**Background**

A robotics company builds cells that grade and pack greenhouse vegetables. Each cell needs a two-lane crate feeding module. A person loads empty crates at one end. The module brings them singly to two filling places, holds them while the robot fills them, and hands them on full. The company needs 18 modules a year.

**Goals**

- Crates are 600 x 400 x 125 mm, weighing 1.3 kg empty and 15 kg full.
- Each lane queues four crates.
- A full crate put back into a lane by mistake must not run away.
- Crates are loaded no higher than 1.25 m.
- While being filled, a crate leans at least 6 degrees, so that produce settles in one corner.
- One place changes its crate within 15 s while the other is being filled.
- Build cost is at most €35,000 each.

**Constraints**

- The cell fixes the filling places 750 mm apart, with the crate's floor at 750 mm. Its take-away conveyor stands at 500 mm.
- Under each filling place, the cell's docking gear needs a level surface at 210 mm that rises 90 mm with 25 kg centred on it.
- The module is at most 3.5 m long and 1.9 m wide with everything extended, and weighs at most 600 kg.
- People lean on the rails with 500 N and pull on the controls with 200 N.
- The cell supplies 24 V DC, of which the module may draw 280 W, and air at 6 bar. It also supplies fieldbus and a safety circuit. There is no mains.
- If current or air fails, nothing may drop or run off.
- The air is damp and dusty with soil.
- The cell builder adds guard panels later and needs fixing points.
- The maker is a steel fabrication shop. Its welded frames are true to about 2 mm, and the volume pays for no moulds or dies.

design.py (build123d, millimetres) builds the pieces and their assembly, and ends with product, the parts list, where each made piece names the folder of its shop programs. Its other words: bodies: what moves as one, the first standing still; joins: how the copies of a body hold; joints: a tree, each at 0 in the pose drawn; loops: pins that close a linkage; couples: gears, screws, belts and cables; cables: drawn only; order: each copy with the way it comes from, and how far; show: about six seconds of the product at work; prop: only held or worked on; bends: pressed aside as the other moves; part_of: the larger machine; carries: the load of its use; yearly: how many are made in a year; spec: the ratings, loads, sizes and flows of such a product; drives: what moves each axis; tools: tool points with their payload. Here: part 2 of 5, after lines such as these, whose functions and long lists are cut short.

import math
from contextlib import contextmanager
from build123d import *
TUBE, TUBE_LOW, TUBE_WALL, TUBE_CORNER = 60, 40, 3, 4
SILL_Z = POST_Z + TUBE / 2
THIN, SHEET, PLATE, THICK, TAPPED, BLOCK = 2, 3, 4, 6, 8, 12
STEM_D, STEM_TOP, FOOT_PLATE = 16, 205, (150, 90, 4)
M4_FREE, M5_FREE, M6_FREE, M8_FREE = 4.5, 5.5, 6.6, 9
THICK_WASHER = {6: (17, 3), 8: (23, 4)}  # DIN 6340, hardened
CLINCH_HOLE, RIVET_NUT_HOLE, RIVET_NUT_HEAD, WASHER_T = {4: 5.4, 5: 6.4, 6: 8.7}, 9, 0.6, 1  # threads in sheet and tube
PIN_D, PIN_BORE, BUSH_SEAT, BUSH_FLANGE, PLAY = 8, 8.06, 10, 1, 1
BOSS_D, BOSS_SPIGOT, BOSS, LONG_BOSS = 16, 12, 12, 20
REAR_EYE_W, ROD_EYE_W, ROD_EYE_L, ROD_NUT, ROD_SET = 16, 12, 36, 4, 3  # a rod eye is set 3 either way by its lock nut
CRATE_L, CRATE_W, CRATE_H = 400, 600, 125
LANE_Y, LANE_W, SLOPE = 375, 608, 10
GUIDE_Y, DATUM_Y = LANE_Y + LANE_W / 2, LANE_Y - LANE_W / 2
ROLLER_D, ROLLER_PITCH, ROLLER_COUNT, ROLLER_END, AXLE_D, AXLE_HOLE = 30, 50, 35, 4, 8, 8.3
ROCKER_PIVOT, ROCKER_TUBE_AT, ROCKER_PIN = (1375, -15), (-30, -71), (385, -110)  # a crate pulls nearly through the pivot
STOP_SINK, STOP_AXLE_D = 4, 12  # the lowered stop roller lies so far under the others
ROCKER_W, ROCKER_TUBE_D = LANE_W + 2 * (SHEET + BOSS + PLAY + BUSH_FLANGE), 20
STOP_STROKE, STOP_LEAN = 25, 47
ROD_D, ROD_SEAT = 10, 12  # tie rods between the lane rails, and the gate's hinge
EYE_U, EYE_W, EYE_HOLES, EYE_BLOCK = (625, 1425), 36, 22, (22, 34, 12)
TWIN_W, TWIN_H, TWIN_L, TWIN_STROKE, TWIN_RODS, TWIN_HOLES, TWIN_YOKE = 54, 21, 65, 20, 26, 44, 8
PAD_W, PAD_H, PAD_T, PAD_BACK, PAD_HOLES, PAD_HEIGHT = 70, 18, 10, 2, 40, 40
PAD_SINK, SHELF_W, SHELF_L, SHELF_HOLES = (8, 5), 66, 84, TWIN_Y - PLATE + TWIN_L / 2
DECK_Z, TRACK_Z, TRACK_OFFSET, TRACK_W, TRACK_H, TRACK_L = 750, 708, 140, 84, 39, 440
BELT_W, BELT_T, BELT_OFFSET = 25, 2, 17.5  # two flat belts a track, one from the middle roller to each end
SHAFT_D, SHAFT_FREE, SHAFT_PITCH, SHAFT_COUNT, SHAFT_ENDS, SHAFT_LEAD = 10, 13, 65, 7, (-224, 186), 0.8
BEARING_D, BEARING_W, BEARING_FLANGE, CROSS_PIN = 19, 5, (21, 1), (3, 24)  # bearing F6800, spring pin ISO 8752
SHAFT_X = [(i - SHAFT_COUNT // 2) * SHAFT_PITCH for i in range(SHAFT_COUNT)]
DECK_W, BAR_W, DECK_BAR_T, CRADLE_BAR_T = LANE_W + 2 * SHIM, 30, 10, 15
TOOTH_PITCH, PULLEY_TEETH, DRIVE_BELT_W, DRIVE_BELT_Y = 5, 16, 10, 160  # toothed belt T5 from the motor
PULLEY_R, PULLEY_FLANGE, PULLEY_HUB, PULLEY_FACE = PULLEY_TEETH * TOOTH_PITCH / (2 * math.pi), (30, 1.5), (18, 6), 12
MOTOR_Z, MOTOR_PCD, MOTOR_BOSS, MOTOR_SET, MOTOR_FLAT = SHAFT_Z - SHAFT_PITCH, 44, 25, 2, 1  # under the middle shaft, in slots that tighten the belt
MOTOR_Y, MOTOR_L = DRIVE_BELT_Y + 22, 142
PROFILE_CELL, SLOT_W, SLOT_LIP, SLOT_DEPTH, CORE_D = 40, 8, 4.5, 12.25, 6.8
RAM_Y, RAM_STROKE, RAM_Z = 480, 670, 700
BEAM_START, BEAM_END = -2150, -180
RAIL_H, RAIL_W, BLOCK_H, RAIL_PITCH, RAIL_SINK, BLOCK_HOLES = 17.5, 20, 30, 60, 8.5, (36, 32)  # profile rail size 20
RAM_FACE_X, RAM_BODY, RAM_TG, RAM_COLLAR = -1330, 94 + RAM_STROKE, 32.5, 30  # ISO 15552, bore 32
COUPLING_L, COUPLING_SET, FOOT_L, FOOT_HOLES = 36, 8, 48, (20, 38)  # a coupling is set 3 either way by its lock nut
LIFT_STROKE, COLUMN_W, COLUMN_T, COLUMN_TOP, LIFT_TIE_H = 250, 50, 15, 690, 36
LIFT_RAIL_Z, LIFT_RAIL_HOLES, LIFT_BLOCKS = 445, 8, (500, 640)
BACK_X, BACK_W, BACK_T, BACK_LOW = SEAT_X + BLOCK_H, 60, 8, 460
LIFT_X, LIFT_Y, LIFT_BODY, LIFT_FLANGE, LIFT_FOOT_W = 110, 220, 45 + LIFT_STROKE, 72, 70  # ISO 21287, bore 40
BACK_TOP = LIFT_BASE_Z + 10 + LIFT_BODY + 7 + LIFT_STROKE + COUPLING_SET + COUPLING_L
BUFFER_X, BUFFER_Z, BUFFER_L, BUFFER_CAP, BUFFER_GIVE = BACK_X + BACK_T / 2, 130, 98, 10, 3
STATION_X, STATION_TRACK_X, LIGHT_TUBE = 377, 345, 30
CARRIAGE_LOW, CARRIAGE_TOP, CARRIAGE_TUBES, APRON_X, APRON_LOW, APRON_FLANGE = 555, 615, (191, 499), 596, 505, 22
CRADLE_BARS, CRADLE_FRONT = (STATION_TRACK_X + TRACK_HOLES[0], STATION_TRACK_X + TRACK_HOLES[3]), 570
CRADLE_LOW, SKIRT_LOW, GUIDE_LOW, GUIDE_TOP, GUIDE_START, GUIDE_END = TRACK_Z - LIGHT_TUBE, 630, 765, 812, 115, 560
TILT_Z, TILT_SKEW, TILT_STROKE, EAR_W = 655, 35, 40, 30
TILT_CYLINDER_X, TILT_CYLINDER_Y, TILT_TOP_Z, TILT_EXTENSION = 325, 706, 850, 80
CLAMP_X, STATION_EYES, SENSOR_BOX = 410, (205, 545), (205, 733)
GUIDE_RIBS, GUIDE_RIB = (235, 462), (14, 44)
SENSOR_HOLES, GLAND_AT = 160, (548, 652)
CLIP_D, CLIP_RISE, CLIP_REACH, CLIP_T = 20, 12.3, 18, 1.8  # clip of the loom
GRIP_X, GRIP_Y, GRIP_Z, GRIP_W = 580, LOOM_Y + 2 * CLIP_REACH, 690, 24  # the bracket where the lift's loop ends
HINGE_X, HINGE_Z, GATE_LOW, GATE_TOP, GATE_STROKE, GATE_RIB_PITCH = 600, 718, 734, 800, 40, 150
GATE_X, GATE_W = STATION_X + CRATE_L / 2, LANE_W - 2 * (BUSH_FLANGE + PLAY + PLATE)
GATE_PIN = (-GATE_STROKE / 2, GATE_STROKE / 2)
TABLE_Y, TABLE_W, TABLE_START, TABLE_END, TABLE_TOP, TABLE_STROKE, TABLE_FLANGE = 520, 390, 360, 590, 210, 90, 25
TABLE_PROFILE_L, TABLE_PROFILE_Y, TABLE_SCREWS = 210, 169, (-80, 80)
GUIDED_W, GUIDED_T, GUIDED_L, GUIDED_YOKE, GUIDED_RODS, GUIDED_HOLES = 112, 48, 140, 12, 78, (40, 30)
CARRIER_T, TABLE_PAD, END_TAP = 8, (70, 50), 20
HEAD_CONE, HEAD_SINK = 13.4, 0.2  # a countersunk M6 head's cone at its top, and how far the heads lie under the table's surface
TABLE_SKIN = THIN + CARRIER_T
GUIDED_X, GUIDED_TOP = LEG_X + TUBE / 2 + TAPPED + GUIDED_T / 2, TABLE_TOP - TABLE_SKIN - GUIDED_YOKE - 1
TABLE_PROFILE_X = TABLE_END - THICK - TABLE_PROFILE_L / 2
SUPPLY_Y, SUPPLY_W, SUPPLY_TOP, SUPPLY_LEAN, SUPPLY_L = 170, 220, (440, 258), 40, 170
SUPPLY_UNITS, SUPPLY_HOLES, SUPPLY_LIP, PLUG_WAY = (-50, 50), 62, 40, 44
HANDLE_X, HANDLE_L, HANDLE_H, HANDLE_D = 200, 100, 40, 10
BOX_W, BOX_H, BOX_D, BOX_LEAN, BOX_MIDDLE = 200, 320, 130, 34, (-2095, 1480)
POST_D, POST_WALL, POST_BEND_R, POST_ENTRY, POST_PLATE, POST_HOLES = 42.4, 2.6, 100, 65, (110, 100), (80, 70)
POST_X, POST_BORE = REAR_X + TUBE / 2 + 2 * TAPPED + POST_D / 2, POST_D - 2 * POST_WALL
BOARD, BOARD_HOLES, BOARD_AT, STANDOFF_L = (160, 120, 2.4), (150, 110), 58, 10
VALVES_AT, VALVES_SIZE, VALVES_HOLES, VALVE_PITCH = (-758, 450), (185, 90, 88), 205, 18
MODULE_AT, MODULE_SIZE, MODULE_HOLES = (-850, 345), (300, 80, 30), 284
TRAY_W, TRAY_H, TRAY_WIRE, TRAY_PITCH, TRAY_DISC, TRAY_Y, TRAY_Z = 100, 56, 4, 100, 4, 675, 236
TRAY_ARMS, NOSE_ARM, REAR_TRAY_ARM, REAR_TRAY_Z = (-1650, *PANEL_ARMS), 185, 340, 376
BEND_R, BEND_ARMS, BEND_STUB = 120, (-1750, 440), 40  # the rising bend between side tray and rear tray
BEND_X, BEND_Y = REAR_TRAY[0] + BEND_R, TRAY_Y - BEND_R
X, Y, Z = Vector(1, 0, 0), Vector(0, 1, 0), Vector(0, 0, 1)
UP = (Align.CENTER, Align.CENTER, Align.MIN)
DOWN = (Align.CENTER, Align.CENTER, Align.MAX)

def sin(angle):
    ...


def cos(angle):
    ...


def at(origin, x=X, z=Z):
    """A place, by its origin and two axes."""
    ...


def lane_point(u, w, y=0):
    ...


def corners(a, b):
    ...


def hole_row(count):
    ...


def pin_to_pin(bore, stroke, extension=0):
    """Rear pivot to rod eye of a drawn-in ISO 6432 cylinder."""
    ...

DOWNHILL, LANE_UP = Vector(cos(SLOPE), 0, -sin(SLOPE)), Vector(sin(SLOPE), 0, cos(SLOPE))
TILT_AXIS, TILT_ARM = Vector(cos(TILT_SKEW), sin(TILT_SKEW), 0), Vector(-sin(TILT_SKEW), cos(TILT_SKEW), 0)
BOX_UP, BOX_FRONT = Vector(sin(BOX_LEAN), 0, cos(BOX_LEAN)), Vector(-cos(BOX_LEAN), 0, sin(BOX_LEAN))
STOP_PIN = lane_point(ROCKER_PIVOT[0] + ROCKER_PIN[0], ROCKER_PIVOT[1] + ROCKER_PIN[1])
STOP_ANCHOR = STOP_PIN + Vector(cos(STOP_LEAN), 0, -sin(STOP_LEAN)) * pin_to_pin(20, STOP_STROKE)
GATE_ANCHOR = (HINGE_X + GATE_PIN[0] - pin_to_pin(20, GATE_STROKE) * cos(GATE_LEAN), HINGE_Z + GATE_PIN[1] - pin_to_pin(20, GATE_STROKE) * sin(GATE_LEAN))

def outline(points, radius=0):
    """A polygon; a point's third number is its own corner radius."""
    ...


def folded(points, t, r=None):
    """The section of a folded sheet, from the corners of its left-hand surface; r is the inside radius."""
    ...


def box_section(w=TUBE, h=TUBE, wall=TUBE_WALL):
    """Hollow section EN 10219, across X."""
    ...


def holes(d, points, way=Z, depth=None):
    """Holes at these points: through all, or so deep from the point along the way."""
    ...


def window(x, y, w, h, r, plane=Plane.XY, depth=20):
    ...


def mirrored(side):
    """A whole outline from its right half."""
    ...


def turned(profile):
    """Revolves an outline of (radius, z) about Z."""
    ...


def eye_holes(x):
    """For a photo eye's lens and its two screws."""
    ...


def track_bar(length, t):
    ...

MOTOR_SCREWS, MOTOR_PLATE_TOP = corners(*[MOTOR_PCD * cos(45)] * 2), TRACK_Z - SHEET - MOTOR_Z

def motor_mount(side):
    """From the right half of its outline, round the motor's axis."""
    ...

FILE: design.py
def make_carriage_back():
    """Its face at +z is milled, and its holes are drilled, after the carriage is welded."""
    with BuildPart() as back:
        extrude(outline([(-BACK_W / 2, BACK_LOW), (BACK_W / 2, BACK_LOW), (BACK_W / 2, BACK_TOP), (-BACK_W / 2, BACK_TOP)]), BACK_T / 2, both=True)
        holes(M5_FREE, [(b, z + a) for z in LIFT_BLOCKS for a, b in corners(*BLOCK_HOLES)])
    return back.part


def make_carriage_tube():
    with BuildPart() as tube:
        extrude(box_section(TUBE_LOW, TUBE, THIN), LANE_W / 2, both=True)
    return tube.part


def make_lift_tab():
    root = BACK_X + BACK_T - LIFT_X
    with BuildPart() as tab:
        extrude(outline([(root, -35), (root + LIGHT_TUBE, -35), (16, -16), (16, 16), (root + LIGHT_TUBE, 35), (root, 35)], 4), THICK / 2, both=True)
        holes(M8_FREE, [(0, 0)])
    return tab.part


def make_apron():
    with BuildPart() as apron:
        extrude(Plane.XZ * folded([(APRON_FLANGE, APRON_LOW), (0, APRON_LOW), (0, CARRIAGE_TOP), (APRON_FLANGE, CARRIAGE_TOP)], THIN), LANE_W / 2, both=True)
    return apron.part


def make_tilt_lug():
    low = CARRIAGE_TOP - TILT_Z
    with BuildPart() as lug:
        extrude(outline([(-EAR_W / 2, low, 0), (EAR_W / 2, low, 0), (EAR_W / 2, 12), (-EAR_W / 2, 12)], 11), BLOCK / 2, both=True)
        holes(6, [(0, 0)])
    return lug.part


def make_tilt_ear():
    top = TRACK_Z - CRADLE_BAR_T - TILT_Z
    with BuildPart() as ear:
        extrude(outline([(-EAR_W / 2, top, 0), (-EAR_W / 2, -15), (EAR_W / 2, -15), (EAR_W / 2, top, 0)], 14), THICK / 2, both=True)
        holes(BUSH_SEAT, [(0, 0)])
    return ear.part


WEDGE_REACH = TILT_CYLINDER_Y - GUIDE_Y - PLATE - REAR_EYE_W / 2 * sin(TILT_SKEW)


def make_tilt_wedge():
    """Its origin is the mouth of the pivot's hole; its base lies on the side plate."""
    toe, tip = TILT_ARM * (-WEDGE_REACH / cos(TILT_SKEW)), TILT_ARM * 9
    heel = tip - TILT_AXIS * 20
    with BuildPart() as wedge:
        extrude(outline([(toe.X, toe.Y), (tip.X, tip.Y, 2), (heel.X, heel.Y, 2), (heel.X - 14, toe.Y)]), BLOCK / 2, both=True)
        holes(6, [(0, 0, 0)], -TILT_AXIS, 16)
    return wedge.part


# ---------------------------------------------------------------- cradle and gate


def make_cradle_bar():
    return track_bar(LANE_W, CRADLE_BAR_T)


def make_motor_bridge():
    half = (CRADLE_BARS[1] - CRADLE_BARS[0] - BAR_W) / 2
    return motor_mount([(30, -32), (half, MOTOR_PLATE_TOP - 16, 0), (half, MOTOR_PLATE_TOP, 0)])


def make_light_tube():
    with BuildPart() as tube:
        extrude(box_section(LIGHT_TUBE, LIGHT_TUBE, THIN), LANE_W / 2, both=True)
    return tube.part


def cradle_outline(low, tab):
    nose = [(HINGE_X - 4, low), (HINGE_X + 11, TRACK_Z), (HINGE_X + 11, HINGE_Z + 9), (HINGE_X - 12, HINGE_Z + 9), (HINGE_X - 20, TRACK_Z + 4), (GUIDE_END, TRACK_Z + 4)]
    return outline([(GUIDE_START + 25, low), *nose, (GUIDE_END, GUIDE_TOP), *tab, (GUIDE_START, GUIDE_TOP), (GUIDE_START, TRACK_Z + 4)], 3)


def make_outer_cradle_side():
    tab = [(TILT_CYLINDER_X + 20, GUIDE_TOP), (TILT_CYLINDER_X + 12, TILT_TOP_Z + 14), (TILT_CYLINDER_X - 44, TILT_TOP_Z + 14), (TILT_CYLINDER_X - 52, GUIDE_TOP)]
    with BuildPart() as side:
        extrude(cradle_outline(SKIRT_LOW, tab), PLATE / 2, both=True)
        for x, w in ((342, 80), (484, 105)):
            window(x, (TRACK_Z + GUIDE_LOW) / 2 + 2, w, GUIDE_LOW - TRACK_Z - 4, 6)
        for x, w in ((255, 80), (420, 110)):
            window(x, CRADLE_LOW + 8, w, 20, 6)
        window(CLAMP_X, DECK_Z + PAD_HEIGHT, PAD_W + 4, TWIN_H, 2)
        holes(M6_FREE, [(HINGE_X, HINGE_Z)])
        holes(BOSS_SPIGOT, [GATE_ANCHOR])
        holes(12.3, [GLAND_AT])  # gland M12
        holes(4, [(SENSOR_BOX[0] + s * SENSOR_HOLES / 2, SENSOR_BOX[1]) for s in (-1, 1)])
        for x in STATION_EYES:
            eye_holes(x)
    return side.part


def make_inner_cradle_side():
    with BuildPart() as side:
        extrude(cradle_outline(CRADLE_LOW, []), PLATE / 2, both=True)
        for x in SHAFT_X[:-1:2]:
            window(STATION_TRACK_X + x + SHAFT_PITCH / 2, (TRACK_Z + GUIDE_LOW) / 2 + 2, 100, GUIDE_LOW - TRACK_Z - 12, 6)
        holes(M6_FREE, [(HINGE_X, HINGE_Z)])
    return side.part


def make_guide_rib():
    depth, height = GUIDE_RIB
    with BuildPart() as rib:
        extrude(outline([(0, 0, 0), (depth, 0), (depth, height - 10), (depth / 2, height), (0, height, 0)], 2), THICK / 2, both=True)
    return rib.part


def make_loom_bracket():
    half, length = GRIP_W / 2, SHELF_HOLES + CLIP_REACH + 8
    with BuildPart() as bracket:
        extrude(outline([(-half, 0, 0), (half, 0, 0), (half, length), (-half, length)], 5), THICK / 2, both=True)
        holes(5, [(0, SHELF_HOLES)])
    return bracket.part


def make_gate_plate():
    with BuildPart() as plate:
        with BuildSketch():
            Rectangle(GATE_W, GATE_TOP - GATE_LOW)
        extrude(amount=SHEET / 2, both=True)
    return plate.part


def make_gate_rib():
    back, top = GATE_X + SHEET - HINGE_X, GATE_TOP - HINGE_Z
    with BuildPart() as rib:
        extrude(outline([(back, top, 0), (back, GATE_LOW - HINGE_Z, 0), (-9, -11, 7), (13, -11, 9), (back + 16, top, 3)]), PLATE / 2, both=True)
        holes(ROD_D + 1.5, [(0, 0)])
    return rib.part


def make_gate_end():
    back, top = GATE_X - HINGE_X, GATE_TOP - HINGE_Z
    with BuildPart() as end:
        extrude(outline([(back, top, 2), (back, GATE_PIN[1] + 11, 0), (back - 7, GATE_PIN[1] + 7, 4), (back - 7, GATE_PIN[1] - 7, 6), (-9, -12, 8), (13, -12, 10), (13, top - 25, 10), (back + 20, top, 6)]), PLATE / 2, both=True)
        with BuildSketch():
            with Locations((-6, 52)):
                SlotOverall(34, 15, rotation=90)
        extrude(amount=PLATE, both=True, mode=Mode.SUBTRACT)
        holes(ROD_SEAT, [(0, 0)])
        holes(BOSS_SPIGOT, [GATE_PIN])
    return end.part


def make_tie_rod():
    with BuildPart() as rod:
        Cylinder(ROD_D / 2, LANE_W)
        for s in (-1, 1):
            holes(6, [(0, 0, s * LANE_W / 2)], Z * -s, 14)
    return rod.part


# ---------------------------------------------------------------- table


PROFILE_SCREWS = [(TABLE_PROFILE_X + x, s * TABLE_PROFILE_Y) for x in TABLE_SCREWS for s in (-1, 1)]
YOKE_SCREWS = [(GUIDED_X + a, b) for a, b in corners(*GUIDED_HOLES[::-1])]
BAR_SCREWS = corners(2 * TABLE_PROFILE_Y, 2 * PROFILE_CELL)  # into the profiles' cores


def table_sinks(r, z=0):
    """Countersunk holes for the screws in the table's top; r is their radius at this height."""
    with Locations(*[(x, y, z) for x, y in PROFILE_SCREWS + YOKE_SCREWS]):
        CounterSinkHole(M6_FREE / 2, r, counter_sink_angle=90)


def make_table_cover():
    half = TABLE_W / 2
    with BuildPart() as cover:
        extrude(Plane.YZ.offset(TABLE_START) * folded([(-half, -TABLE_FLANGE), (-half, 0), (half, 0), (half, -TABLE_FLANGE)], THIN), TABLE_END - THICK - TABLE_START)
        table_sinks(HEAD_CONE / 2 + HEAD_SINK)
    return cover.part


def make_table_carrier():
    start, end, half = TABLE_START + 5, TABLE_END - THICK, TABLE_PROFILE_Y + PROFILE_CELL / 2
    with BuildPart() as carrier:
        extrude(outline([(start, -half), (end, -half), (end, half), (start, half)], 5), CARRIER_T / 2, both=True)
        table_sinks(HEAD_CONE / 2 + HEAD_SINK - THIN + 0.5, CARRIER_T / 2)  # wider than the heads, which so clamp the cover
    return carrier.part


def make_table_bar():
    outer, inner, half = TABLE_PROFILE_Y + PROFILE_CELL / 2, TABLE_PROFILE_Y - PROFILE_CELL / 2, 1.5 * PROFILE_CELL
    side = [(inner - 15, -45), (inner, -half - 4), (outer, -half - 4), (outer, half + TABLE_SKIN), (inner, half + TABLE_SKIN), (inner - 15, 25)]
    with BuildPart() as bar:
        extrude(outline(mirrored(side), 3), THICK / 2, both=True)
        holes(M8_FREE, BAR_SCREWS)
    return bar.part


# ---------------------------------------------------------------- standard parts and bought units

KEY = {3: 2.5, 4: 3, 5: 4, 6: 5, 8: 6}
ELBOW, FITTING = 4, 17  # from a cylinder's cap to the hose in its flow control, angled and straight
VALVE_PORTS = [((i - 3.5) * VALVE_PITCH, z) for i in range(8) for z in (50, 72)]
MODULE_PORTS = [(x, y) for x in (114 - i * 26 for i in range(5)) for y in (-18, 18)]
BOX_PORTS, TWIN_PORTS, GUIDED_PORTS, UNIT_PORTS = (-58, -44, -30, 30, 44, 58), (-10, -TWIN_L / 2, 10 - TWIN_L), (-20, -70, -125), (-15, 0, 15)
RAM_PORTS, LIFT_PORTS = (-14, -RAM_BODY / 2, 14 - RAM_BODY), (22, 150, LIFT_BODY - 2)


def stub(d, length, points, way=Z):
    """Round bosses, fittings or plugs that stand out from these points."""
    with Locations(*[Plane(Vector(*p), z_dir=way).location for p in points]):
        Cylinder(d / 2, length, align=UP)


def socket(across_flats, top, depth):
    with BuildSketch(Plane.XY.offset(top)) as hexagon:
        RegularPolygon(across_flats / 2, 6, major_radius=False)
    extrude(hexagon.sketch, -depth, mode=Mode.SUBTRACT)


def make_cap_screw(d, length):  # ISO 4762
    r = {3: 5.5, 4: 7, 5: 8.5, 6: 10, 8: 13}[d] / 2
    with BuildPart() as screw:
        turned([(0, -length), (d / 2 - 0.5, -length), (d / 2, 0.5 - length), (d / 2, 0), (r, 0), (r, 0.9 * d), (r - 0.1 * d, d), (0, d)])
        socket(KEY[d], d, 0.55 * d)
    return screw.part


def make_button_screw(d, length):  # ISO 7380
    r, h, key = {4: (3.8, 2.2, 2.5), 5: (4.75, 2.75, 3), 6: (5.25, 3.3, 4), 8: (7, 4.4, 5)}[d]
    with BuildPart() as screw:
        turned([(0, -length), (d / 2 - 0.5, -length), (d / 2, 0.5 - length), (d / 2, 0), (r, 0), (r, 0.2 * h), (0.8 * r, 0.7 * h), (0.47 * r, h), (0, h)])
        socket(key, h, 0.6 * h)
    return screw.part


def make_nut(d, across_flats, height):
    with BuildPart() as nut:
        with BuildSketch():
            RegularPolygon(across_flats / 2, 6, major_radius=False)
            Circle(d / 2, mode=Mode.SUBTRACT)
        extrude(amount=height)
    return nut.part


def make_lock_nut():  # ISO 7040 M5
    with BuildPart() as nut:
        add(make_nut(5, 8, 4.7))
        turned([(2.5, 4.7), (3.75, 4.7), (3.2, 6.2), (2.5, 6.2)])
    return nut.part


def make_washer():  # ISO 7089 M5
    with BuildPart() as washer:
        turned([(2.65, 0), (5, 0), (5, WASHER_T), (2.65, WASHER_T)])
    return washer.part


def make_wide_washer(d, outside, t):
    with BuildPart() as washer:
        turned([(d / 2 + 0.2, 0), (outside / 2, 0), (outside / 2, t), (d / 2 + 0.2, t)])
    return washer.part


def slot_profile(cells, length):
    """A T-slot in each outside of each cell, a core bore in its middle, and voids between the cells and in the corners."""
    half, levels = PROFILE_CELL / 2, [(i - (cells - 1) / 2) * PROFILE_CELL for i in range(cells)]
    slot = outline(mirrored([(SLOT_W / 2, 0), (SLOT_W / 2, -SLOT_LIP), (10.5, -SLOT_LIP), (10.5, -7.5), (5.75, -SLOT_DEPTH)]))
    void = outline(mirrored([(5.5, -13.5), (12, -7), (17.5, -7), (17.5, 7), (12, 7), (5.5, 13.5)]))
    mouths = [((0, s * cells * half), 90 - 90 * s) for s in (-1, 1)] + [((s * half, z), -90 * s) for s in (-1, 1) for z in levels]
    with BuildSketch(Plane.YZ) as section:
        RectangleRounded(PROFILE_CELL, cells * PROFILE_CELL, 4)
        with Locations(*[Location(p, angle) for p, angle in mouths]):
            add(slot, mode=Mode.SUBTRACT)
        with Locations(*[(0, z + half) for z in levels[:-1]]):
            add(void, mode=Mode.SUBTRACT)
        with Locations(*corners(PROFILE_CELL - 10, cells * PROFILE_CELL - 10)):
            Rectangle(5, 5, mode=Mode.SUBTRACT)
        with Locations(*[(0, z) for z in levels]):
            Circle(CORE_D / 2, mode=Mode.SUBTRACT)
    extrude(section.sketch, length / 2, both=True)


def make_ram_beam():
    with BuildPart() as beam:
        slot_profile(2, BEAM_END - BEAM_START)
    return beam.part


def make_table_profile():
    with BuildPart() as profile:
        slot_profile(3, TABLE_PROFILE_L)
        holes(8, [(TABLE_PROFILE_L / 2, 0, s * PROFILE_CELL) for s in (-1, 1)], -X, END_TAP)
    return profile.part


def make_slot_nut(d):
    with BuildPart() as nut:
        extrude(Plane.YZ.offset(-8) * outline(mirrored([(3.9, 1.2), (3.9, 0), (6.75, 0), (6.75, -4), (4.35, -6.4)])), 22)
        with Locations((11.65, 0, -5.95)):
            Sphere(1.75)  # the sprung ball that keeps it in its place
        holes(d, [(0, 0)])
    return nut.part


def make_door_handle():
    half = HANDLE_L / 2
    with BuildPart() as handle:
        with BuildLine(Plane.YZ) as path:
            FilletPolyline((-half, 0), (-half, HANDLE_H), (half, HANDLE_H), (half, 0), radius=15)
        with BuildSketch(Plane((0, -half, 0))):
            Circle(HANDLE_D / 2)
        sweep(path=path.wire())
        holes(5, [(0, s * half, 0) for s in (-1, 1)], Z, 14)
    return handle.part


def make_clinch_nut(d):
    r, h, shank = *{4: (3.95, 2), 5: (4.35, 2), 6: (5.5, 4)}[d], CLINCH_HOLE[d] / 2
    with BuildPart() as nut:
        turned([(d / 2, -0.9), (shank, -0.9), (shank, 0), (r, 0), (r, h), (d / 2, h)])
    return nut.part


def make_clinch_stud():
    with BuildPart() as stud:
        turned([(0, 0), (2.5, 0), (2.5, 15.4), (1.9, 16), (0, 16)])
    return stud.part


def make_rivet_nut():
    r = RIVET_NUT_HOLE / 2
    with BuildPart() as nut:
        turned([(3, -13.9), (r - 0.4, -13.9), (r, -13.5), (r, 0), (4.95, 0), (4.95, RIVET_NUT_HEAD), (3.6, RIVET_NUT_HEAD), (3.6, -7.4), (3, -7.4)])
    return nut.part


def make_spring_pin():
    r, half = CROSS_PIN[0] / 2, CROSS_PIN[1] / 2
    with BuildPart() as pin:
        turned([(r - 0.6, -half), (r - 0.3, -half), (r, 0.6 - half), (r, half - 0.6), (r - 0.3, half), (r - 0.6, half)])
    return pin.part


def make_bearing_outer_ring():
    r, (flange, t) = BEARING_D / 2, BEARING_FLANGE
    with BuildPart() as ring:
        turned([(6.5, t - BEARING_W), (r - 0.3, t - BEARING_W), (r, t + 0.3 - BEARING_W), (r, 0), (flange / 2, 0), (flange / 2, t), (6.5, t), (6.5, -0.45), (8.05, -0.45), (8.05, -2.55), (6.5, -2.55)])
    return ring.part


def make_bearing_inner_ring():
    t = BEARING_FLANGE[1]
    with BuildPart() as ring:
        turned([(SHAFT_D / 2, t - BEARING_W), (6.45, t - BEARING_W), (6.45, -2.5), (8, -2.5), (8, -0.5), (6.45, -0.5), (6.45, t), (SHAFT_D / 2, t)])
    return ring.part


def make_loom_clip():
    with BuildPart() as clip:
        with BuildSketch(Plane.XZ):
            with Locations((0, CLIP_RISE)):
                Circle(CLIP_RISE)
            Rectangle(CLIP_REACH + 6, CLIP_T, align=(Align.MIN, Align.MIN))
            with Locations((0, CLIP_RISE)):
                Circle(CLIP_D / 2, mode=Mode.SUBTRACT)
        extrude(amount=6, both=True)
        holes(5.3, [(CLIP_REACH, 0)])
    return clip.part


def make_gland():
    with BuildPart() as gland:
        turned([(3.2, -8), (6, -8), (6, 5.5), (8.35, 5.5), (8.35, 17), (6, 22), (3.2, 22)])
        add(make_nut(12, 15, 3.5))
    return gland.part


def make_cable_bush():
    r, bore = POST_BORE / 2, 13
    with BuildPart() as bush:
        turned([(bore, -16), (r - 1, -16), (r, -14), (r, 0), (POST_D / 2, 0), (POST_D / 2, 3), (bore, 3)])
    return bush.part


def make_set_screw():  # ISO 4026 M4x5
    with BuildPart() as screw:
        turned([(0, -5), (1.25, -5), (2, -4.25), (2, 0), (0, 0)])
        socket(2, 0, 2)
    return screw.part


def make_countersunk_screw():  # ISO 10642 M6x20
    with BuildPart() as screw:
        turned([(0, -20), (2.5, -20), (3, -19.5), (3, 3 - HEAD_CONE / 2), (6, 6 - HEAD_CONE / 2), (6, 0), (0, 0)])
        socket(4, 0, 2.3)
    return screw.part


def make_tray_disc():
    with BuildPart() as disc:
        turned([(3.2, 0), (15, 0), (15, TRAY_DISC), (3.2, TRAY_DISC)])
    return disc.part


def make_standoff():
    with BuildPart() as standoff:
        turned([(1.5, 0), (2.1, 0), (2.1, STANDOFF_L), (1.5, STANDOFF_L)])
    return standoff.part


def make_shoulder_screw(length):  # ISO 7379
    with BuildPart() as screw:
        turned([(0, -11), (2.4, -11), (3, -10.4), (3, 0), (PIN_D / 2, 0), (PIN_D / 2, length), (6.5, length), (6.5, length + 5.5), (0, length + 5.5)])
        socket(4, length + 5.5, 3.3)
    return screw.part


def make_bush(bore, length, flange):
    r = bore / 2
    with BuildPart() as bush:
        turned([(r + 0.03, BUSH_FLANGE - length), (r + 0.7, BUSH_FLANGE - length), (r + 1, BUSH_FLANGE + 0.5 - length), (r + 1, 0), (flange / 2, 0), (flange / 2, BUSH_FLANGE), (r + 0.03, BUSH_FLANGE)])
    return bush.part


def make_roller_tube(span=LANE_W, d=ROLLER_D, axle=AXLE_D):
    r, half, bore = d / 2, span / 2 - ROLLER_END, axle / 2 + 0.04
    with BuildPart() as tube:
        turned([(bore, -half), (r - 1, -half), (r, 1 - half), (r, half - 1), (r - 1, half), (bore, half), (bore, half - 20), (r - 2, half - 20), (r - 2, 20 - half), (bore, 20 - half)])
    return tube.part


def make_roller_axle(span=LANE_W):
    r, inner, outer, end = AXLE_D / 2, span / 2 - ROLLER_END + 0.2, span / 2 - 0.2, span / 2 + 8
    half = [(r, inner), (6, inner), (6, outer), (r, outer), (r, end - 0.8), (r - 0.8, end), (0, end)]
    with BuildPart() as axle:
        turned([(a, -z) for a, z in half[::-1]] + half)
    return axle.part


def make_brake_axle():
    with BuildPart() as axle:
        add(make_roller_axle())
        with BuildSketch(Plane.XY.offset(LANE_W / 2 - 0.2)):
            RegularPolygon(AXLE_D / 2 + 0.02, 6, major_radius=False)
        extrude(amount=7)
        mirror(about=Plane.XY)
    return axle.part


def make_stop_roller_axle():
    r, inner, outer, end = STOP_AXLE_D / 2, LANE_W / 2 - ROLLER_END + 0.2, LANE_W / 2 - 1, ROCKER_W / 2
    half = [(r, inner), (r + 2, inner), (r + 2, outer), (r, outer), (r, end), (3, end), (3, end - 14), (0, end - 14)]
    with BuildPart() as axle:
        turned([(a, -z) for a, z in half[::-1]] + half)
    return axle.part


def round_sizes(bore, stroke):
    """Cap radius, cap length, rod radius, and the shoulder's distance from the rear pivot (ISO 6432)."""
    return {20: (13.5, 16, 4, 71 + stroke), 25: (15, 17, 5, 76 + stroke)}[bore]


def make_round_cylinder(bore, stroke, angled=False):
    r, cap, rod, nose = round_sizes(bore, stroke)
    barrel, eye, rear = bore / 2 + 0.7, 11, 12
    with BuildPart() as body:
        turned([(0, rear), (r, rear), (r, rear + cap), (barrel, rear + cap), (barrel, nose - cap), (r, nose - cap), (r, nose), (11, nose), (11, nose + 20), (rod + 0.05, nose + 20),
                (rod + 0.05, nose - cap), (bore / 2, nose - cap), (bore / 2, rear + cap), (0, rear + cap)])
        extrude(Plane.YZ * outline([(-eye, rear, 0), (-eye, -eye, eye - 0.5), (eye, -eye, eye - 0.5), (eye, rear, 0)]), REAR_EYE_W / 2 - 0.1, both=True)
        holes(PIN_BORE, [(0, 0, 0)], X)
        ports = [(0, r - 1, z) for z in (rear + cap / 2, nose - cap / 2)]
        stub(9, ELBOW + 5 if angled else FITTING + 1, ports, Y)
        if angled:
            stub(7.5, 12, [(0, r + ELBOW, z) for _, _, z in ports], -Z)
        with Locations(*[(s * (barrel + 2), 0, (rear + nose) / 2) for s in (-1, 1)]):
            Box(5, 6, 24)  # end switches
    return body.part


def make_round_rod(bore, stroke, extension=0):
    _, cap, rod, nose = round_sizes(bore, stroke)
    low, high, shoulder = 12 + cap + 0.1, nose - cap - stroke - 0.1, pin_to_pin(bore, stroke, extension) - ROD_SET - ROD_NUT - ROD_EYE_L
    with BuildPart() as piston:
        turned([(0, low), (bore / 2 - 0.05, low), (bore / 2 - 0.05, high), (rod, high), *[(rod, shoulder), (4, shoulder)][rod == 4:], (4, shoulder + 20), (0, shoulder + 20)])
    return piston.part


def make_rod_eye():
    with BuildPart() as eye:
        turned([(0, -8), (4.4, -8), (6.25, -26), (6.25, -ROD_EYE_L), (4, -ROD_EYE_L), (4, 18 - ROD_EYE_L), (0, 18 - ROD_EYE_L)])
        with Locations((0, 0, -ROD_EYE_L)):
            add(make_nut(8, 14, 5))
        with Locations(Rot(0, 90, 0)):
            Cylinder(11, 9)
            Cylinder(5.2, ROD_EYE_W - 0.1)
        holes(PIN_BORE, [(0, 0, 0)], X)
    return eye.part


def make_twin_cylinder():
    """The front face lies on z = 0 and the rods point to +z; y is up."""
    rods = [(s * TWIN_RODS / 2, 0, 0) for s in (-1, 1)]
    with BuildPart() as body:
        Box(TWIN_W, TWIN_H, TWIN_L, align=DOWN)
        chamfer(body.edges().filter_by(Axis.Z), 1.5)
        holes(8.1, rods, -Z, 10)
        holes(12, [(x, 0, -10) for x, _, _ in rods], -Z, TWIN_L - 16)
        holes(M4_FREE, [(s * TWIN_HOLES / 2, 0, -TWIN_L / 2) for s in (-1, 1)], Y)
        stub(9, 8, [(0, TWIN_H / 2, z) for z in TWIN_PORTS], Y)
    return body.part


def make_twin_slide():
    rods = [(s * TWIN_RODS / 2, 0, 2) for s in (-1, 1)]
    with BuildPart() as slide:
        with Locations((0, 0, 2)):
            Box(TWIN_W - 2, PAD_H, TWIN_YOKE, align=UP)
        stub(8, TWIN_L - 4.1, rods, -Z)
        stub(11.9, TWIN_L - 16.2 - TWIN_STROKE, [(x, 0, 6.1 - TWIN_L) for x, _, _ in rods])
        holes(4, [(s * PAD_HOLES / 2, 0) for s in (-1, 1)])
    return slide.part


def make_ram_cylinder():
    with BuildPart() as body:
        with BuildSketch():
            RectangleRounded(44, 44, 8)
            with Locations((22, 0), (-22, 0)):
                Rectangle(6, 6, mode=Mode.SUBTRACT)  # switch slots
        extrude(amount=-RAM_BODY)
        with BuildSketch(Plane.XY, Plane.XY.offset(28 - RAM_BODY)):
            RectangleRounded(47, 47, 5)
        extrude(amount=-28)
        stub(RAM_COLLAR, 18, [(0, 0, 0)])
        stub(RAM_COLLAR, 4, [(0, 0, -RAM_BODY)], -Z)
        holes(32, [(0, 0, -28)], -Z, RAM_BODY - 56)
        holes(12.1, [(0, 0, -28)], Z, 50)
        holes(6, [(x, y, 0) for x, y in corners(RAM_TG, RAM_TG)], -Z, 16)
        holes(6, [(x, y, -RAM_BODY) for x, y in corners(RAM_TG, RAM_TG)], Z, 16)
        stub(11, 18, [(19, 0, z) for z in RAM_PORTS], X)
    return body.part


def make_ram_rod():
    low, high = 28.1 - RAM_BODY, -28.1 - RAM_STROKE
    with BuildPart() as rod:
        turned([(0, low), (15.95, low), (15.95, high), (6, high), (6, 26), (5, 26), (5, 48), (0, 48)])
    return rod.part


def make_lift_cylinder():
    with BuildPart() as body:
        with BuildSketch():
            RectangleRounded(LIFT_FLANGE + 18, 55, 4)
        extrude(amount=10)
        with BuildSketch(Plane.XY.offset(10)):
            RectangleRounded(54, 54, 7)
        extrude(amount=LIFT_BODY)
        holes(40, [(0, 0, 24)], Z, LIFT_BODY - 28)
        holes(12.1, [(0, 0, 24)], Z, LIFT_BODY)
        holes(M8_FREE, corners(LIFT_FLANGE, 36))
        stub(13, 22, [(0, 26, z) for z in LIFT_PORTS], Y)
    return body.part


def make_lift_rod():
    high, shoulder = LIFT_BODY - 4.1 - LIFT_STROKE, 17 + LIFT_BODY
    with BuildPart() as rod:
        turned([(0, 24.1), (19.95, 24.1), (19.95, high), (6, high), (6, shoulder), (5, shoulder), (5, shoulder + 22), (0, shoulder + 22)])
    return rod.part


def make_coupling():
    with BuildPart() as coupling:
        turned([(5, 0), (9, 0), (9, 8), (13, 8), (13, COUPLING_L - 6), (10, COUPLING_L), (4, COUPLING_L), (4, COUPLING_L - 13), (0, COUPLING_L - 13), (0, 20), (5, 20)])
    return coupling.part


def make_guided_cylinder():
    """The top face lies on z = 0; x is its width."""
    with BuildPart() as body:
        Box(GUIDED_W, GUIDED_T, GUIDED_L, align=DOWN)
        chamfer(body.edges().filter_by(Axis.Z), 2)
        holes(16.1, [(s * GUIDED_RODS / 2, 0) for s in (-1, 1)])
        holes(12.1, [(0, 0, 0)], -Z, 20)
        holes(30, [(0, 0, -15)], -Z, GUIDED_L - 25)
        holes(M6_FREE, [(a, 0, SILL_Z - GUIDED_TOP + b) for a, b in corners(*GUIDED_HOLES)], Y)
        stub(10, 14, [(0, GUIDED_T / 2, z) for z in GUIDED_PORTS], Y)
    return body.part


def make_guided_slide():
    with BuildPart() as slide:
        with Locations((0, 0, 1)):
            Box(GUIDED_W - 2, GUIDED_T - 4, GUIDED_YOKE, align=UP)
        stub(16, GUIDED_L, [(s * GUIDED_RODS / 2, 0, 1) for s in (-1, 1)], -Z)
        stub(12, GUIDED_L - 10, [(0, 0, 1)], -Z)
        stub(29.9, GUIDED_L - 25.2 - TABLE_STROKE, [(0, 0, 10.1 - GUIDED_L)])
        holes(6, corners(*GUIDED_HOLES))
    return slide.part


def rail_section(play):
    w, n, h = RAIL_W / 2 + play, 7.3 + play, RAIL_H
    side = [(w, -play), (w, 0.45 * h), (n, 0.58 * h), (n, 0.68 * h), (w, 0.8 * h), (w, h + play)]
    return Plane.YZ * outline(mirrored(side))

def make_guide_rail(count):
    with BuildPart() as rail:
        extrude(rail_section(0), count * RAIL_PITCH / 2 - 5, both=True)
        with Locations(*[(x, 0, RAIL_H) for x in hole_row(count)]):
            CounterBoreHole(3, 4.75, RAIL_SINK)
    return rail.part


def make_guide_block():
    with BuildPart() as block:
        with Locations((0, 0, 4.6)):
            Box(50.5, 44, BLOCK_H - 4.6, align=UP)
            Box(77.5, 42.6, BLOCK_H - 6, align=UP)  # end caps with their seals
        extrude(rail_section(0.05), 40, both=True, mode=Mode.SUBTRACT)
        holes(5, [(x, y, BLOCK_H) for x, y in corners(*BLOCK_HOLES)], -Z, 6)
    return block.part


def make_feed_motor():
    with BuildPart() as motor:
        turned([(0, -MOTOR_L), (24, -MOTOR_L), (26, 2 - MOTOR_L), (26, -50), (28, -50), (28, 0), (MOTOR_BOSS / 2, 0), (MOTOR_BOSS / 2, 4), (SHAFT_D / 2 + 0.04, 4), (SHAFT_D / 2 + 0.04, -12), (9.04, -12), (9.04, -18), (0, -18)])
        holes(5, [(x, y, 0) for x, y in MOTOR_SCREWS], -Z, 10)
        stub(12, 12, [(24, 0, 14 - MOTOR_L)], X)  # gland of the two leads
    return motor.part


def make_motor_shaft():
    with BuildPart() as shaft:
        turned([(0, -17.9), (9, -17.9), (9, -12.1), (SHAFT_D / 2, -12.1), (SHAFT_D / 2, 32), (0, 32)])
        with Locations((SHAFT_D - MOTOR_FLAT, 0, 7)):
            Box(SHAFT_D, SHAFT_D, 25, align=UP, mode=Mode.SUBTRACT)
    return shaft.part


PULLEY_SCREWS = [Vector(cos(45), s * sin(45), 0) for s in (-1, 1)]


def make_toothed_pulley():
    (flange, t), (hub, start), tip = PULLEY_FLANGE, PULLEY_HUB, PULLEY_R - 0.5
    with BuildPart() as pulley:
        turned([(SHAFT_D / 2, 0), (hub / 2, 0), (hub / 2, start), (flange / 2, start), (flange / 2, start + t), (tip, start + t), (tip, start + t + PULLEY_FACE),
                (flange / 2, start + t + PULLEY_FACE), (flange / 2, start + 2 * t + PULLEY_FACE), (SHAFT_D / 2, start + 2 * t + PULLEY_FACE)])
        with BuildSketch(Plane.XY.offset(start + t)):
            with PolarLocations(tip, PULLEY_TEETH, 180 / PULLEY_TEETH):
                Polygon((0.3, -1.7), (0.3, 1.7), (-1.95, 0.9), (-1.95, -0.9), align=None)
        extrude(amount=PULLEY_FACE, mode=Mode.SUBTRACT)
        for way in PULLEY_SCREWS:
            holes(4, [(0, 0, start / 2)], way, hub)
    return pulley.part


def make_drive_belt():
    """Round two pulleys at x = 0 and x = SHAFT_PITCH."""
    wrap = math.pi * PULLEY_R

    def point(along, depth):
        lap, s = divmod(along, SHAFT_PITCH + wrap)
        angle, r = math.degrees(max(s - SHAFT_PITCH, 0) / PULLEY_R), PULLEY_R - depth
        x, y = min(s, SHAFT_PITCH) + r * sin(angle), r * cos(angle)
        return (SHAFT_PITCH - x, -y) if lap else (x, y)

    tooth = [(-1.3, 0.45), (-0.9, 1.7), (0.9, 1.7), (1.3, 0.45)]
    with BuildPart() as belt:
        with BuildSketch():
            with Locations((SHAFT_PITCH / 2, 0)):
                SlotCenterToCenter(SHAFT_PITCH, 2 * PULLEY_R + 1)
            add(outline([point((i + 0.5) * TOOTH_PITCH + u, depth) for i in range(2 * SHAFT_PITCH // TOOTH_PITCH + PULLEY_TEETH) for u, depth in tooth]), mode=Mode.SUBTRACT)
        extrude(amount=DRIVE_BELT_W / 2, both=True)
    return belt.part


def make_roller_belt():
    with BuildPart() as belt:
        with BuildSketch():
            SlotCenterToCenter(SHAFT_X[-1], ROLLER_D + 2 * BELT_T)
            SlotCenterToCenter(SHAFT_X[-1], ROLLER_D, mode=Mode.SUBTRACT)
        extrude(amount=BELT_W / 2, both=True)
    return belt.part


def make_foot():
    length, width, t = FOOT_PLATE
    with BuildPart() as foot:
        extrude(outline([(-width / 2, -width / 2, 44), (length - width / 2, -width / 2, 18), (length - width / 2, width / 2, 18), (-width / 2, width / 2, 44)]), t)
        turned([(0, t), (32, t), (18, 16), (12, 18), (12, 26), (STEM_D / 2, 26), (STEM_D / 2, STEM_TOP), (0, STEM_TOP)])
        with BuildSketch(Plane.XY.offset(26)):
            RegularPolygon(12, 6, major_radius=False)
        extrude(amount=12)
        holes(13, [(length - width / 2 - 20, s * 25) for s in (-1, 1)])  # floor anchors M12
    return foot.part


def make_buffer():
    with BuildPart() as buffer:
        turned([(0, -BUFFER_L), (6, -BUFFER_L), (6, -24), (8, -24), (8, -BUFFER_CAP), (0, -BUFFER_CAP)])
    return buffer.part


def make_buffer_cap():  # the carriage lands on it before the piston bottoms
    with BuildPart() as cap:
        turned([(0, -BUFFER_CAP), (7, -BUFFER_CAP), (4, BUFFER_GIVE), (0, BUFFER_GIVE)])
    return cap.part


TRAY_SIDE = (TRAY_W - TRAY_WIRE) / 2
TRAY_RUNS = [(s * y, z) for s in (-1, 1) for y, z in ((9, 1.5 * TRAY_WIRE - 0.5), (TRAY_SIDE - TRAY_WIRE + 0.5, TRAY_H / 2), (TRAY_SIDE - TRAY_WIRE + 0.5, TRAY_H - TRAY_WIRE))]


def tray_hoop():
    with BuildPart() as hoop:
        with BuildLine(Plane.YZ) as path:
            FilletPolyline((-TRAY_SIDE, TRAY_H), (-TRAY_SIDE, TRAY_WIRE / 2), (TRAY_SIDE, TRAY_WIRE / 2), (TRAY_SIDE, TRAY_H), radius=8)
        with BuildSketch(Plane((0, -TRAY_SIDE, TRAY_H))):
            RegularPolygon(TRAY_WIRE / 2, 8, major_radius=False, rotation=22.5)
        sweep(path=path.wire())
    return hoop.part


def make_tray(length):
    hoop = tray_hoop()
    with BuildPart() as tray:
        with BuildSketch(Plane.YZ):
            with Locations(*TRAY_RUNS):
                RegularPolygon(TRAY_WIRE / 2, 8, major_radius=False, rotation=22.5)
        extrude(amount=length / 2, both=True)
        with GridLocations(TRAY_PITCH, 0, length // TRAY_PITCH, 1):
            add(hoop)
    return tray.part


def make_far_tray_bend():
    """It turns a quarter about z, and rises from the side tray to the rear tray."""
    rise, hoop, low, high = REAR_TRAY_Z - TRAY_Z, tray_hoop(), BEND_ARMS[0] - BEND_X, BEND_ARMS[1] - BEND_Y
    turns = [Rot(0, 0, a) * Pos(0, BEND_R, rise * (1 - cos(2 * a)) / 2) for a in range(0, 91, 30)]
    first, last = Pos(low, 0, 0) * turns[0], Pos(0, high, 0) * turns[-1]
    stations = [first * Pos(BEND_STUB, 0, 0), *turns, last * Pos(-BEND_STUB, 0, 0)]
    with BuildPart() as bend:
        for y, z in TRAY_RUNS:
            points = [(station * Pos(0, y, z)).position for station in stations]
            with BuildLine() as path:
                Line(*points[:2])
                Spline(*points[1:-1], tangents=(-X, -Y), tangent_scalars=(1, 1))
                Line(*points[-2:])
            with BuildSketch(Plane(points[0], z_dir=X)):
                Circle(TRAY_WIRE / 2)
            sweep(path=path.wire())
        with Locations(first * Pos(10, 0, 0), first * Pos(10 - TRAY_PITCH, 0, 0), *turns[1:-1], last * Pos(10, 0, 0), last * Pos(10 + TRAY_PITCH, 0, 0)):
            add(hoop)
    return bend.part


def make_near_tray_bend():
    with BuildPart() as bend:
        add(make_far_tray_bend())
        mirror(about=Plane.XZ, mode=Mode.REPLACE)
    return bend.part


def make_valve_terminal():
    """Its back lies on z = 0; y is up."""
    w, h, d = VALVES_SIZE
    with BuildPart() as terminal:
        Box(w, h, d, align=UP)
        chamfer(terminal.edges().group_by(Axis.Z)[-1], 3)
        Box(VALVES_HOLES + 16, 30, 5, align=UP)
        with Locations(*[((i - 4) * VALVE_PITCH, 8, d) for i in range(9)]):
            Box(1, h - 16, 3, mode=Mode.SUBTRACT)  # joints between the eight valves
        holes(M5_FREE, [(s * VALVES_HOLES / 2, 0) for s in (-1, 1)])
        stub(10, 8, [(x, -h / 2, z) for x, z in VALVE_PORTS], -Y)
        for s in (-1, 1):
            stub(15, 18, [(s * w / 2, y, 60) for y in (-22, 22)], X * s)  # air, silencer, supply and bus
    return terminal.part


def make_io_module():
    with BuildPart() as module:
        with BuildSketch():
            RectangleRounded(*MODULE_SIZE[:2], 6)
        extrude(amount=MODULE_SIZE[2])
        with Locations(*[(s * MODULE_HOLES / 2, 0, MODULE_SIZE[2]) for s in (-1, 1)]):
            CounterBoreHole(M5_FREE / 2, 5, MODULE_SIZE[2] - 5)
        stub(13, 14, [(x, y, MODULE_SIZE[2]) for x, y in MODULE_PORTS])
        for s in (-1, 1):
            stub(14, 8, [(s * MODULE_SIZE[0] / 2, y, 18) for y in (-24, 24)], X * s)  # supply and bus, in and on
    return module.part


def make_sensor_box():
    with BuildPart() as box:
        Box(140, 28, 26, align=UP)
        chamfer(box.edges().filter_by(Axis.X).group_by(Axis.Z)[-1], 6)
        Box(SENSOR_HOLES + 12, 20, 4, align=UP)
        holes(M4_FREE, [(s * SENSOR_HOLES / 2, 0) for s in (-1, 1)])
        stub(10, 12, [(x, 14, 13) for x in BOX_PORTS], Y)
        for s in (-1, 1):
            stub(14, 5, [(s * 70, 0, 17)], X * s)
    return box.part


def make_photo_eye():
    with BuildPart() as eye:
        Box(*EYE_BLOCK, align=UP)
        holes(M4_FREE, [(0, s * EYE_HOLES / 2) for s in (-1, 1)])
        stub(8, 2, [(0, 0, 0)], -Z)  # lens
        stub(8, 8, [(0, EYE_BLOCK[1] / 2, EYE_BLOCK[2] / 2)], Y)  # M8 plug
    return eye.part


def make_air_manifold():
    with BuildPart() as unit:
        Box(30, SUPPLY_HOLES + 16, 4, align=UP)
        Box(70, 46, 36, align=UP)
        stub(26, 8, [(0, 0, 36)])  # gauge
        holes(M5_FREE, [(0, s * SUPPLY_HOLES / 2) for s in (-1, 1)])
        stub(13, 12, [(-35, y, 20) for y in UNIT_PORTS], -X)  # air to each lane, and the plug between them
        stub(16, 30, [(35, 0, 26)], X)  # G1/4 coupling for the cell's air
    return unit.part


def make_supply_socket():
    with BuildPart() as plug:
        Box(30, SUPPLY_HOLES + 16, 4, align=UP)
        Box(70, 46, 40, align=UP)
        holes(M5_FREE, [(0, s * SUPPLY_HOLES / 2) for s in (-1, 1)])
        stub(13, 12, [(-35, y, 20) for y in UNIT_PORTS], -X)
        stub(16, 12, [(15, 0, 40)])  # M12 socket for the cell's safety circuit
        holes(12, [(15, 0, 52)], -Z, 9)
        stub(26, 26, [(35, 0, 25)], X)  # M23 hybrid socket for the cell's lead
        holes(21, [(61, 0, 25)], -X, 14)
    return plug.part


def make_lamp():
    with BuildPart() as lamp:
        turned([(0, -24), (11, -24), (11, 0), (17, 0), (17, 14), (25, 14), (25, 60, 12), (0, 60)])
    return lamp.part


def make_button_body():
    with BuildPart() as body:
        turned([(0, -42), (10.5, -42), (10.5, -14), (11, -14), (11, 0), (14.75, 0), (14.75, 11), (8.05, 11), (8.05, 4), (9.55, 4), (9.55, -6), (0, -6)])
    return body.part


def make_button_head(d, height):
    with BuildPart() as head:
        turned([(0, -0.9), (9.5, -0.9), (9.5, 3.9), (8, 3.9), (8, 16.1), (d / 2, 16.1), (d / 2, 16.1 + height, height * 0.6), (0, 16.1 + height)])
    return head.part


def make_crate():
    rim, wall = 8, 2.5
    l, w = CRATE_L - 2 * rim, CRATE_W - 2 * rim
    with BuildPart() as crate:
        with BuildSketch():
            RectangleRounded(l, w, 8)
        extrude(amount=CRATE_H)
        for z, h in ((0, 5), (PAD_HEIGHT - 10, 3), (PAD_HEIGHT + 4, 3), (CRATE_H - 22, 3), (CRATE_H - 4, 4)):
            with BuildSketch(Plane.XY.offset(z)):
                RectangleRounded(CRATE_L, CRATE_W, 14)
            extrude(amount=h)
        with BuildSketch():
            with Locations(*[(x, 0) for x in (-170, -140, -85, 85, 140, 170)]):
                Rectangle(3, CRATE_W - 1)
            with Locations(*[(0, y) for y in (-270, -240, -150, -50, 50, 150, 240, 270)]):
                Rectangle(CRATE_L - 1, 3)
        extrude(amount=CRATE_H)
        with BuildSketch(Plane.XY.offset(wall)):
            RectangleRounded(l - 2 * wall, w - 2 * wall, 6)
        extrude(amount=CRATE_H, mode=Mode.SUBTRACT)
        with BuildSketch(Plane.XZ):
            with Locations((0, 88)):
                Rectangle(120, 24)  # hand holes
            with Locations((-112, 88), (112, 88)):
                Rectangle(44, 20)
            with Locations(*[(x, z) for x in (-122, -102, -60, -36, -12, 12, 36, 60, 102, 122) for z in (18, 60)]):
                Rectangle(8, 18)
        extrude(amount=CRATE_W, both=True, mode=Mode.SUBTRACT)
        with BuildSketch(Plane.YZ):
            with Locations(*[(y + s * 22, 76) for y in (-196, -100, 0, 100, 196) for s in (-1, 1)]):
                Rectangle(30, 36)
        extrude(amount=CRATE_L, both=True, mode=Mode.SUBTRACT)
    return crate.part


# ---------------------------------------------------------------- where everything goes, and in which order

places, bodies, joins, joints, loops, couples, bumps, drives, tools, cables = {}, {"frame": []}, [], [], [], [], [], [], [], []
steps = [[]]
TWINS = {"Left lane rail": "Right lane rail", "Right lane rail": "Left lane rail", "Far control plate": "Near control plate", "Far hold beam": "Near hold beam", "Far tray bend": "Near tray bend"}
STILL = Location()


def turn(centre, axis, angle):
    return Pos(centre) * Location((0, 0, 0), tuple(axis), angle) * Pos(-centre)


def moved(place, point):
    return (place * Pos(Vector(point))).position


def square_to(way):
    return way.cross(Y if abs(way.Y) < 0.9 else X).normalized()


def swing(centre, axis, pin, anchor, length):
    """The angle through which a pin turns until its cylinder has this length."""
    low, high = 0, 40
    for _ in range(40):
        middle = (low + high) / 2
        low, high = (middle, high) if (moved(turn(centre, axis, middle), pin) - anchor).length < length else (low, middle)
    return math.floor(low * 10) / 10


class Side:
    """Puts copies into the far lane, or mirrored into the near one; body and pose are those of what is being built."""

    def __init__(self, name, sign, **stands):
        self.name, self.sign, self.stands, self.body, self.pose, self.copies, self.seats = name, sign, stands, "frame", STILL, {}, {}

    def named(self, body):
        return body if body == "frame" else f"{self.name} {body}"

    def point(self, p):
        p = moved(self.pose, p)
        return [round(v, 6) + 0.0 for v in (p.X, self.sign * p.Y, p.Z)]

    def way(self, v, turning=False):
        v = (moved(self.pose, v) - self.pose.position).normalized() * (self.sign if turning else 1)
        return [round(c, 9) + 0.0 for c in (v.X, self.sign * v.Y, v.Z)]

    @contextmanager
    def on(self, body, pose=None):
        before = self.body, self.pose
        self.body, self.pose = body, self.pose if pose is None else pose
        yield
        self.body, self.pose = before

    @contextmanager
    def group(self, name, *path):
        """What is put inside is built on the bench, and comes in along the path (given from its place outward)."""
        steps.append([])
        yield
        inner = steps.pop()
        steps[-1].append({"group": self.named(name), "steps": inner})
        self.fit(["@" + self.named(name)], *path)

    def fit(self, copies, *path):
        step = {"put": list(copies)}
        if steps[-1] and len(path) == 1:
            step.update({"from": self.way(path[0]), "travel": round(path[0].length)})
        elif steps[-1] and path:
            step["path"] = [[round(c * move.length, 2) for c in self.way(move)] for move in path]
        steps[-1].append(step)

    def lay(self, piece, place, flip="z", body=None):
        """A copy without a step. flip: the piece's own axis that a mirror image reverses."""
        plane = Plane(self.pose * place)
        self.seats.setdefault(piece, []).append((body or self.body, self.pose * place))
        origin, x, z = [Vector(v.X, self.sign * v.Y, v.Z) for v in (plane.origin, plane.x_dir, plane.z_dir)]
        if self.sign < 0:
            piece, x, z = TWINS.get(piece, piece), x * (-1 if flip == "x" else 1), z * (-1 if flip == "z" else 1)
        places.setdefault(piece, []).append(at(origin, x, z))
        copy = f"{piece}-{len(places[piece])}"
        bodies.setdefault(self.named(body or self.body), []).append(copy)
        return copy

    def put(self, piece, place, *path, flip="z", body=None, **joined):
        copy = self.lay(piece, place, flip, body)
        self.fit([copy], *path)
        joins.extend([copy, other, how] for how, others in joined.items() for other in others)
        return copy

    def screws(self, piece, points, out, body=None, travel=None, then=()):
        """Screws or nuts that bear at these points and come from the way out."""
        copies = [self.lay(piece, at(Vector(*p), square_to(out), out), "y", body) for p in points]
        self.fit(copies, out * (travel or int(piece.rpartition("x")[2]) + 3), *then)
        return copies

    def bolts(self, piece, points, out, travel=None, then=()):
        """Screws on thick washers, over wide holes."""
        d = int(piece.rpartition("x")[0][-1])
        self.screws(f"Thick washer M{d}", points, out, travel=travel or 20, then=then)
        self.screws(piece, [Vector(*p) + out * THICK_WASHER[d][1] for p in points], out, travel=travel, then=then)

    def shims(self, points, out, way, *then):
        """Washers that pack the gap between a unit and its lugs; they slide in from the side."""
        self.fit([self.lay("Shim washer", at(Vector(*p), square_to(out), out), "y") for p in points], way * 50, *then)

    def slot_nuts(self, d, seats, out, way):
        """seats: points on a profile's face, each with the way of its nut's long end."""
        self.fit([self.lay(f"Slot nut M{d}", at(Vector(*p) - out * SLOT_LIP, along, out), "y") for p, along in seats], way)

    def pressed(self, piece, points, out, sheet, travel=6):
        """Clinch parts or rivet nuts, set in a sheet or tube from the way out."""
        joins.extend([copy, sheet, "press"] for copy in self.screws(piece, points, out, travel=travel))

    def joint(self, name, kind, on, where, axis, limits=None, moves=None, **more):
        joints.append({"name": self.named(name), "type": kind, "on": self.named(on), "moves": self.named(moves or name), "at": self.point(where), "axis": self.way(axis, kind == "hinge"),
                       **({"range": [round(v, 2) + 0.0 for v in limits]} if limits else {}), **more})

    def drive(self, joint, by, rated, speed, **more):
        drives.append({"joint": self.named(joint), "by": list(by), "rated": round(rated, 1), "peak": round(rated, 1), "speed": speed, **more})

    def air_drive(self, joint, by, rated, speed):
        self.drive(joint, by, rated, speed, brake=True)


ROCKER_CENTRE, TILT_CENTRE, HINGE = lane_point(*ROCKER_PIVOT), Vector(STATION_X, LANE_Y, TILT_Z), Vector(HINGE_X, 0, HINGE_Z)
STOP_SWING = swing(ROCKER_CENTRE, -Y, STOP_PIN, STOP_ANCHOR, pin_to_pin(20, STOP_STROKE) + STOP_STROKE)
TILT_TOP = Vector(TILT_CYLINDER_X, TILT_CYLINDER_Y, TILT_TOP_Z)
TILT_OFFSET = (REAR_EYE_W - ROD_EYE_W) / 2 * math.tan(math.radians(TILT_SKEW))
TILT_FOOT = TILT_TOP - TILT_ARM * TILT_OFFSET - Z * math.sqrt(pin_to_pin(25, TILT_STROKE, TILT_EXTENSION) ** 2 - TILT_OFFSET**2)
TILT = swing(TILT_CENTRE, TILT_AXIS, TILT_TOP, TILT_FOOT, pin_to_pin(25, TILT_STROKE, TILT_EXTENSION) + TILT_STROKE)
GRIP = PAD_BACK + LANE_W - CRATE_W  # the clamp's travel onto a crate
HOLD_Y = GUIDE_Y + SHEET - PLATE
HOLD_GRIP = GRIP + HOLD_Y - GUIDE_Y
NEAR = Side("near", -1, hold=HOLD_GRIP, clamp=GRIP, tilt=TILT, table=TABLE_STROKE, lift=0)
FAR = Side("far", 1, hold=0, clamp=0, tilt=0, table=0, lift=-45)
SIDES, ONE = (NEAR, FAR), Side("", 1)
ONE.named = lambda name: name
BOX = at((BOX_MIDDLE[0], 0, BOX_MIDDLE[1]), -Y, BOX_FRONT)
SUPPLY = at((SUPPLY_TOP[0], SUPPLY_Y, SUPPLY_TOP[1]), (cos(SUPPLY_LEAN), 0, -sin(SUPPLY_LEAN)), (sin(SUPPLY_LEAN), 0, cos(SUPPLY_LEAN)))
OUTWARD = ((GUIDE_Y, 1), (DATUM_Y, -1))  # a lane's two guide faces, and the way out from each
CROSS = {}


def on_lane(u, w, y):
    return at(lane_point(u, w, y), DOWNHILL, -Y)
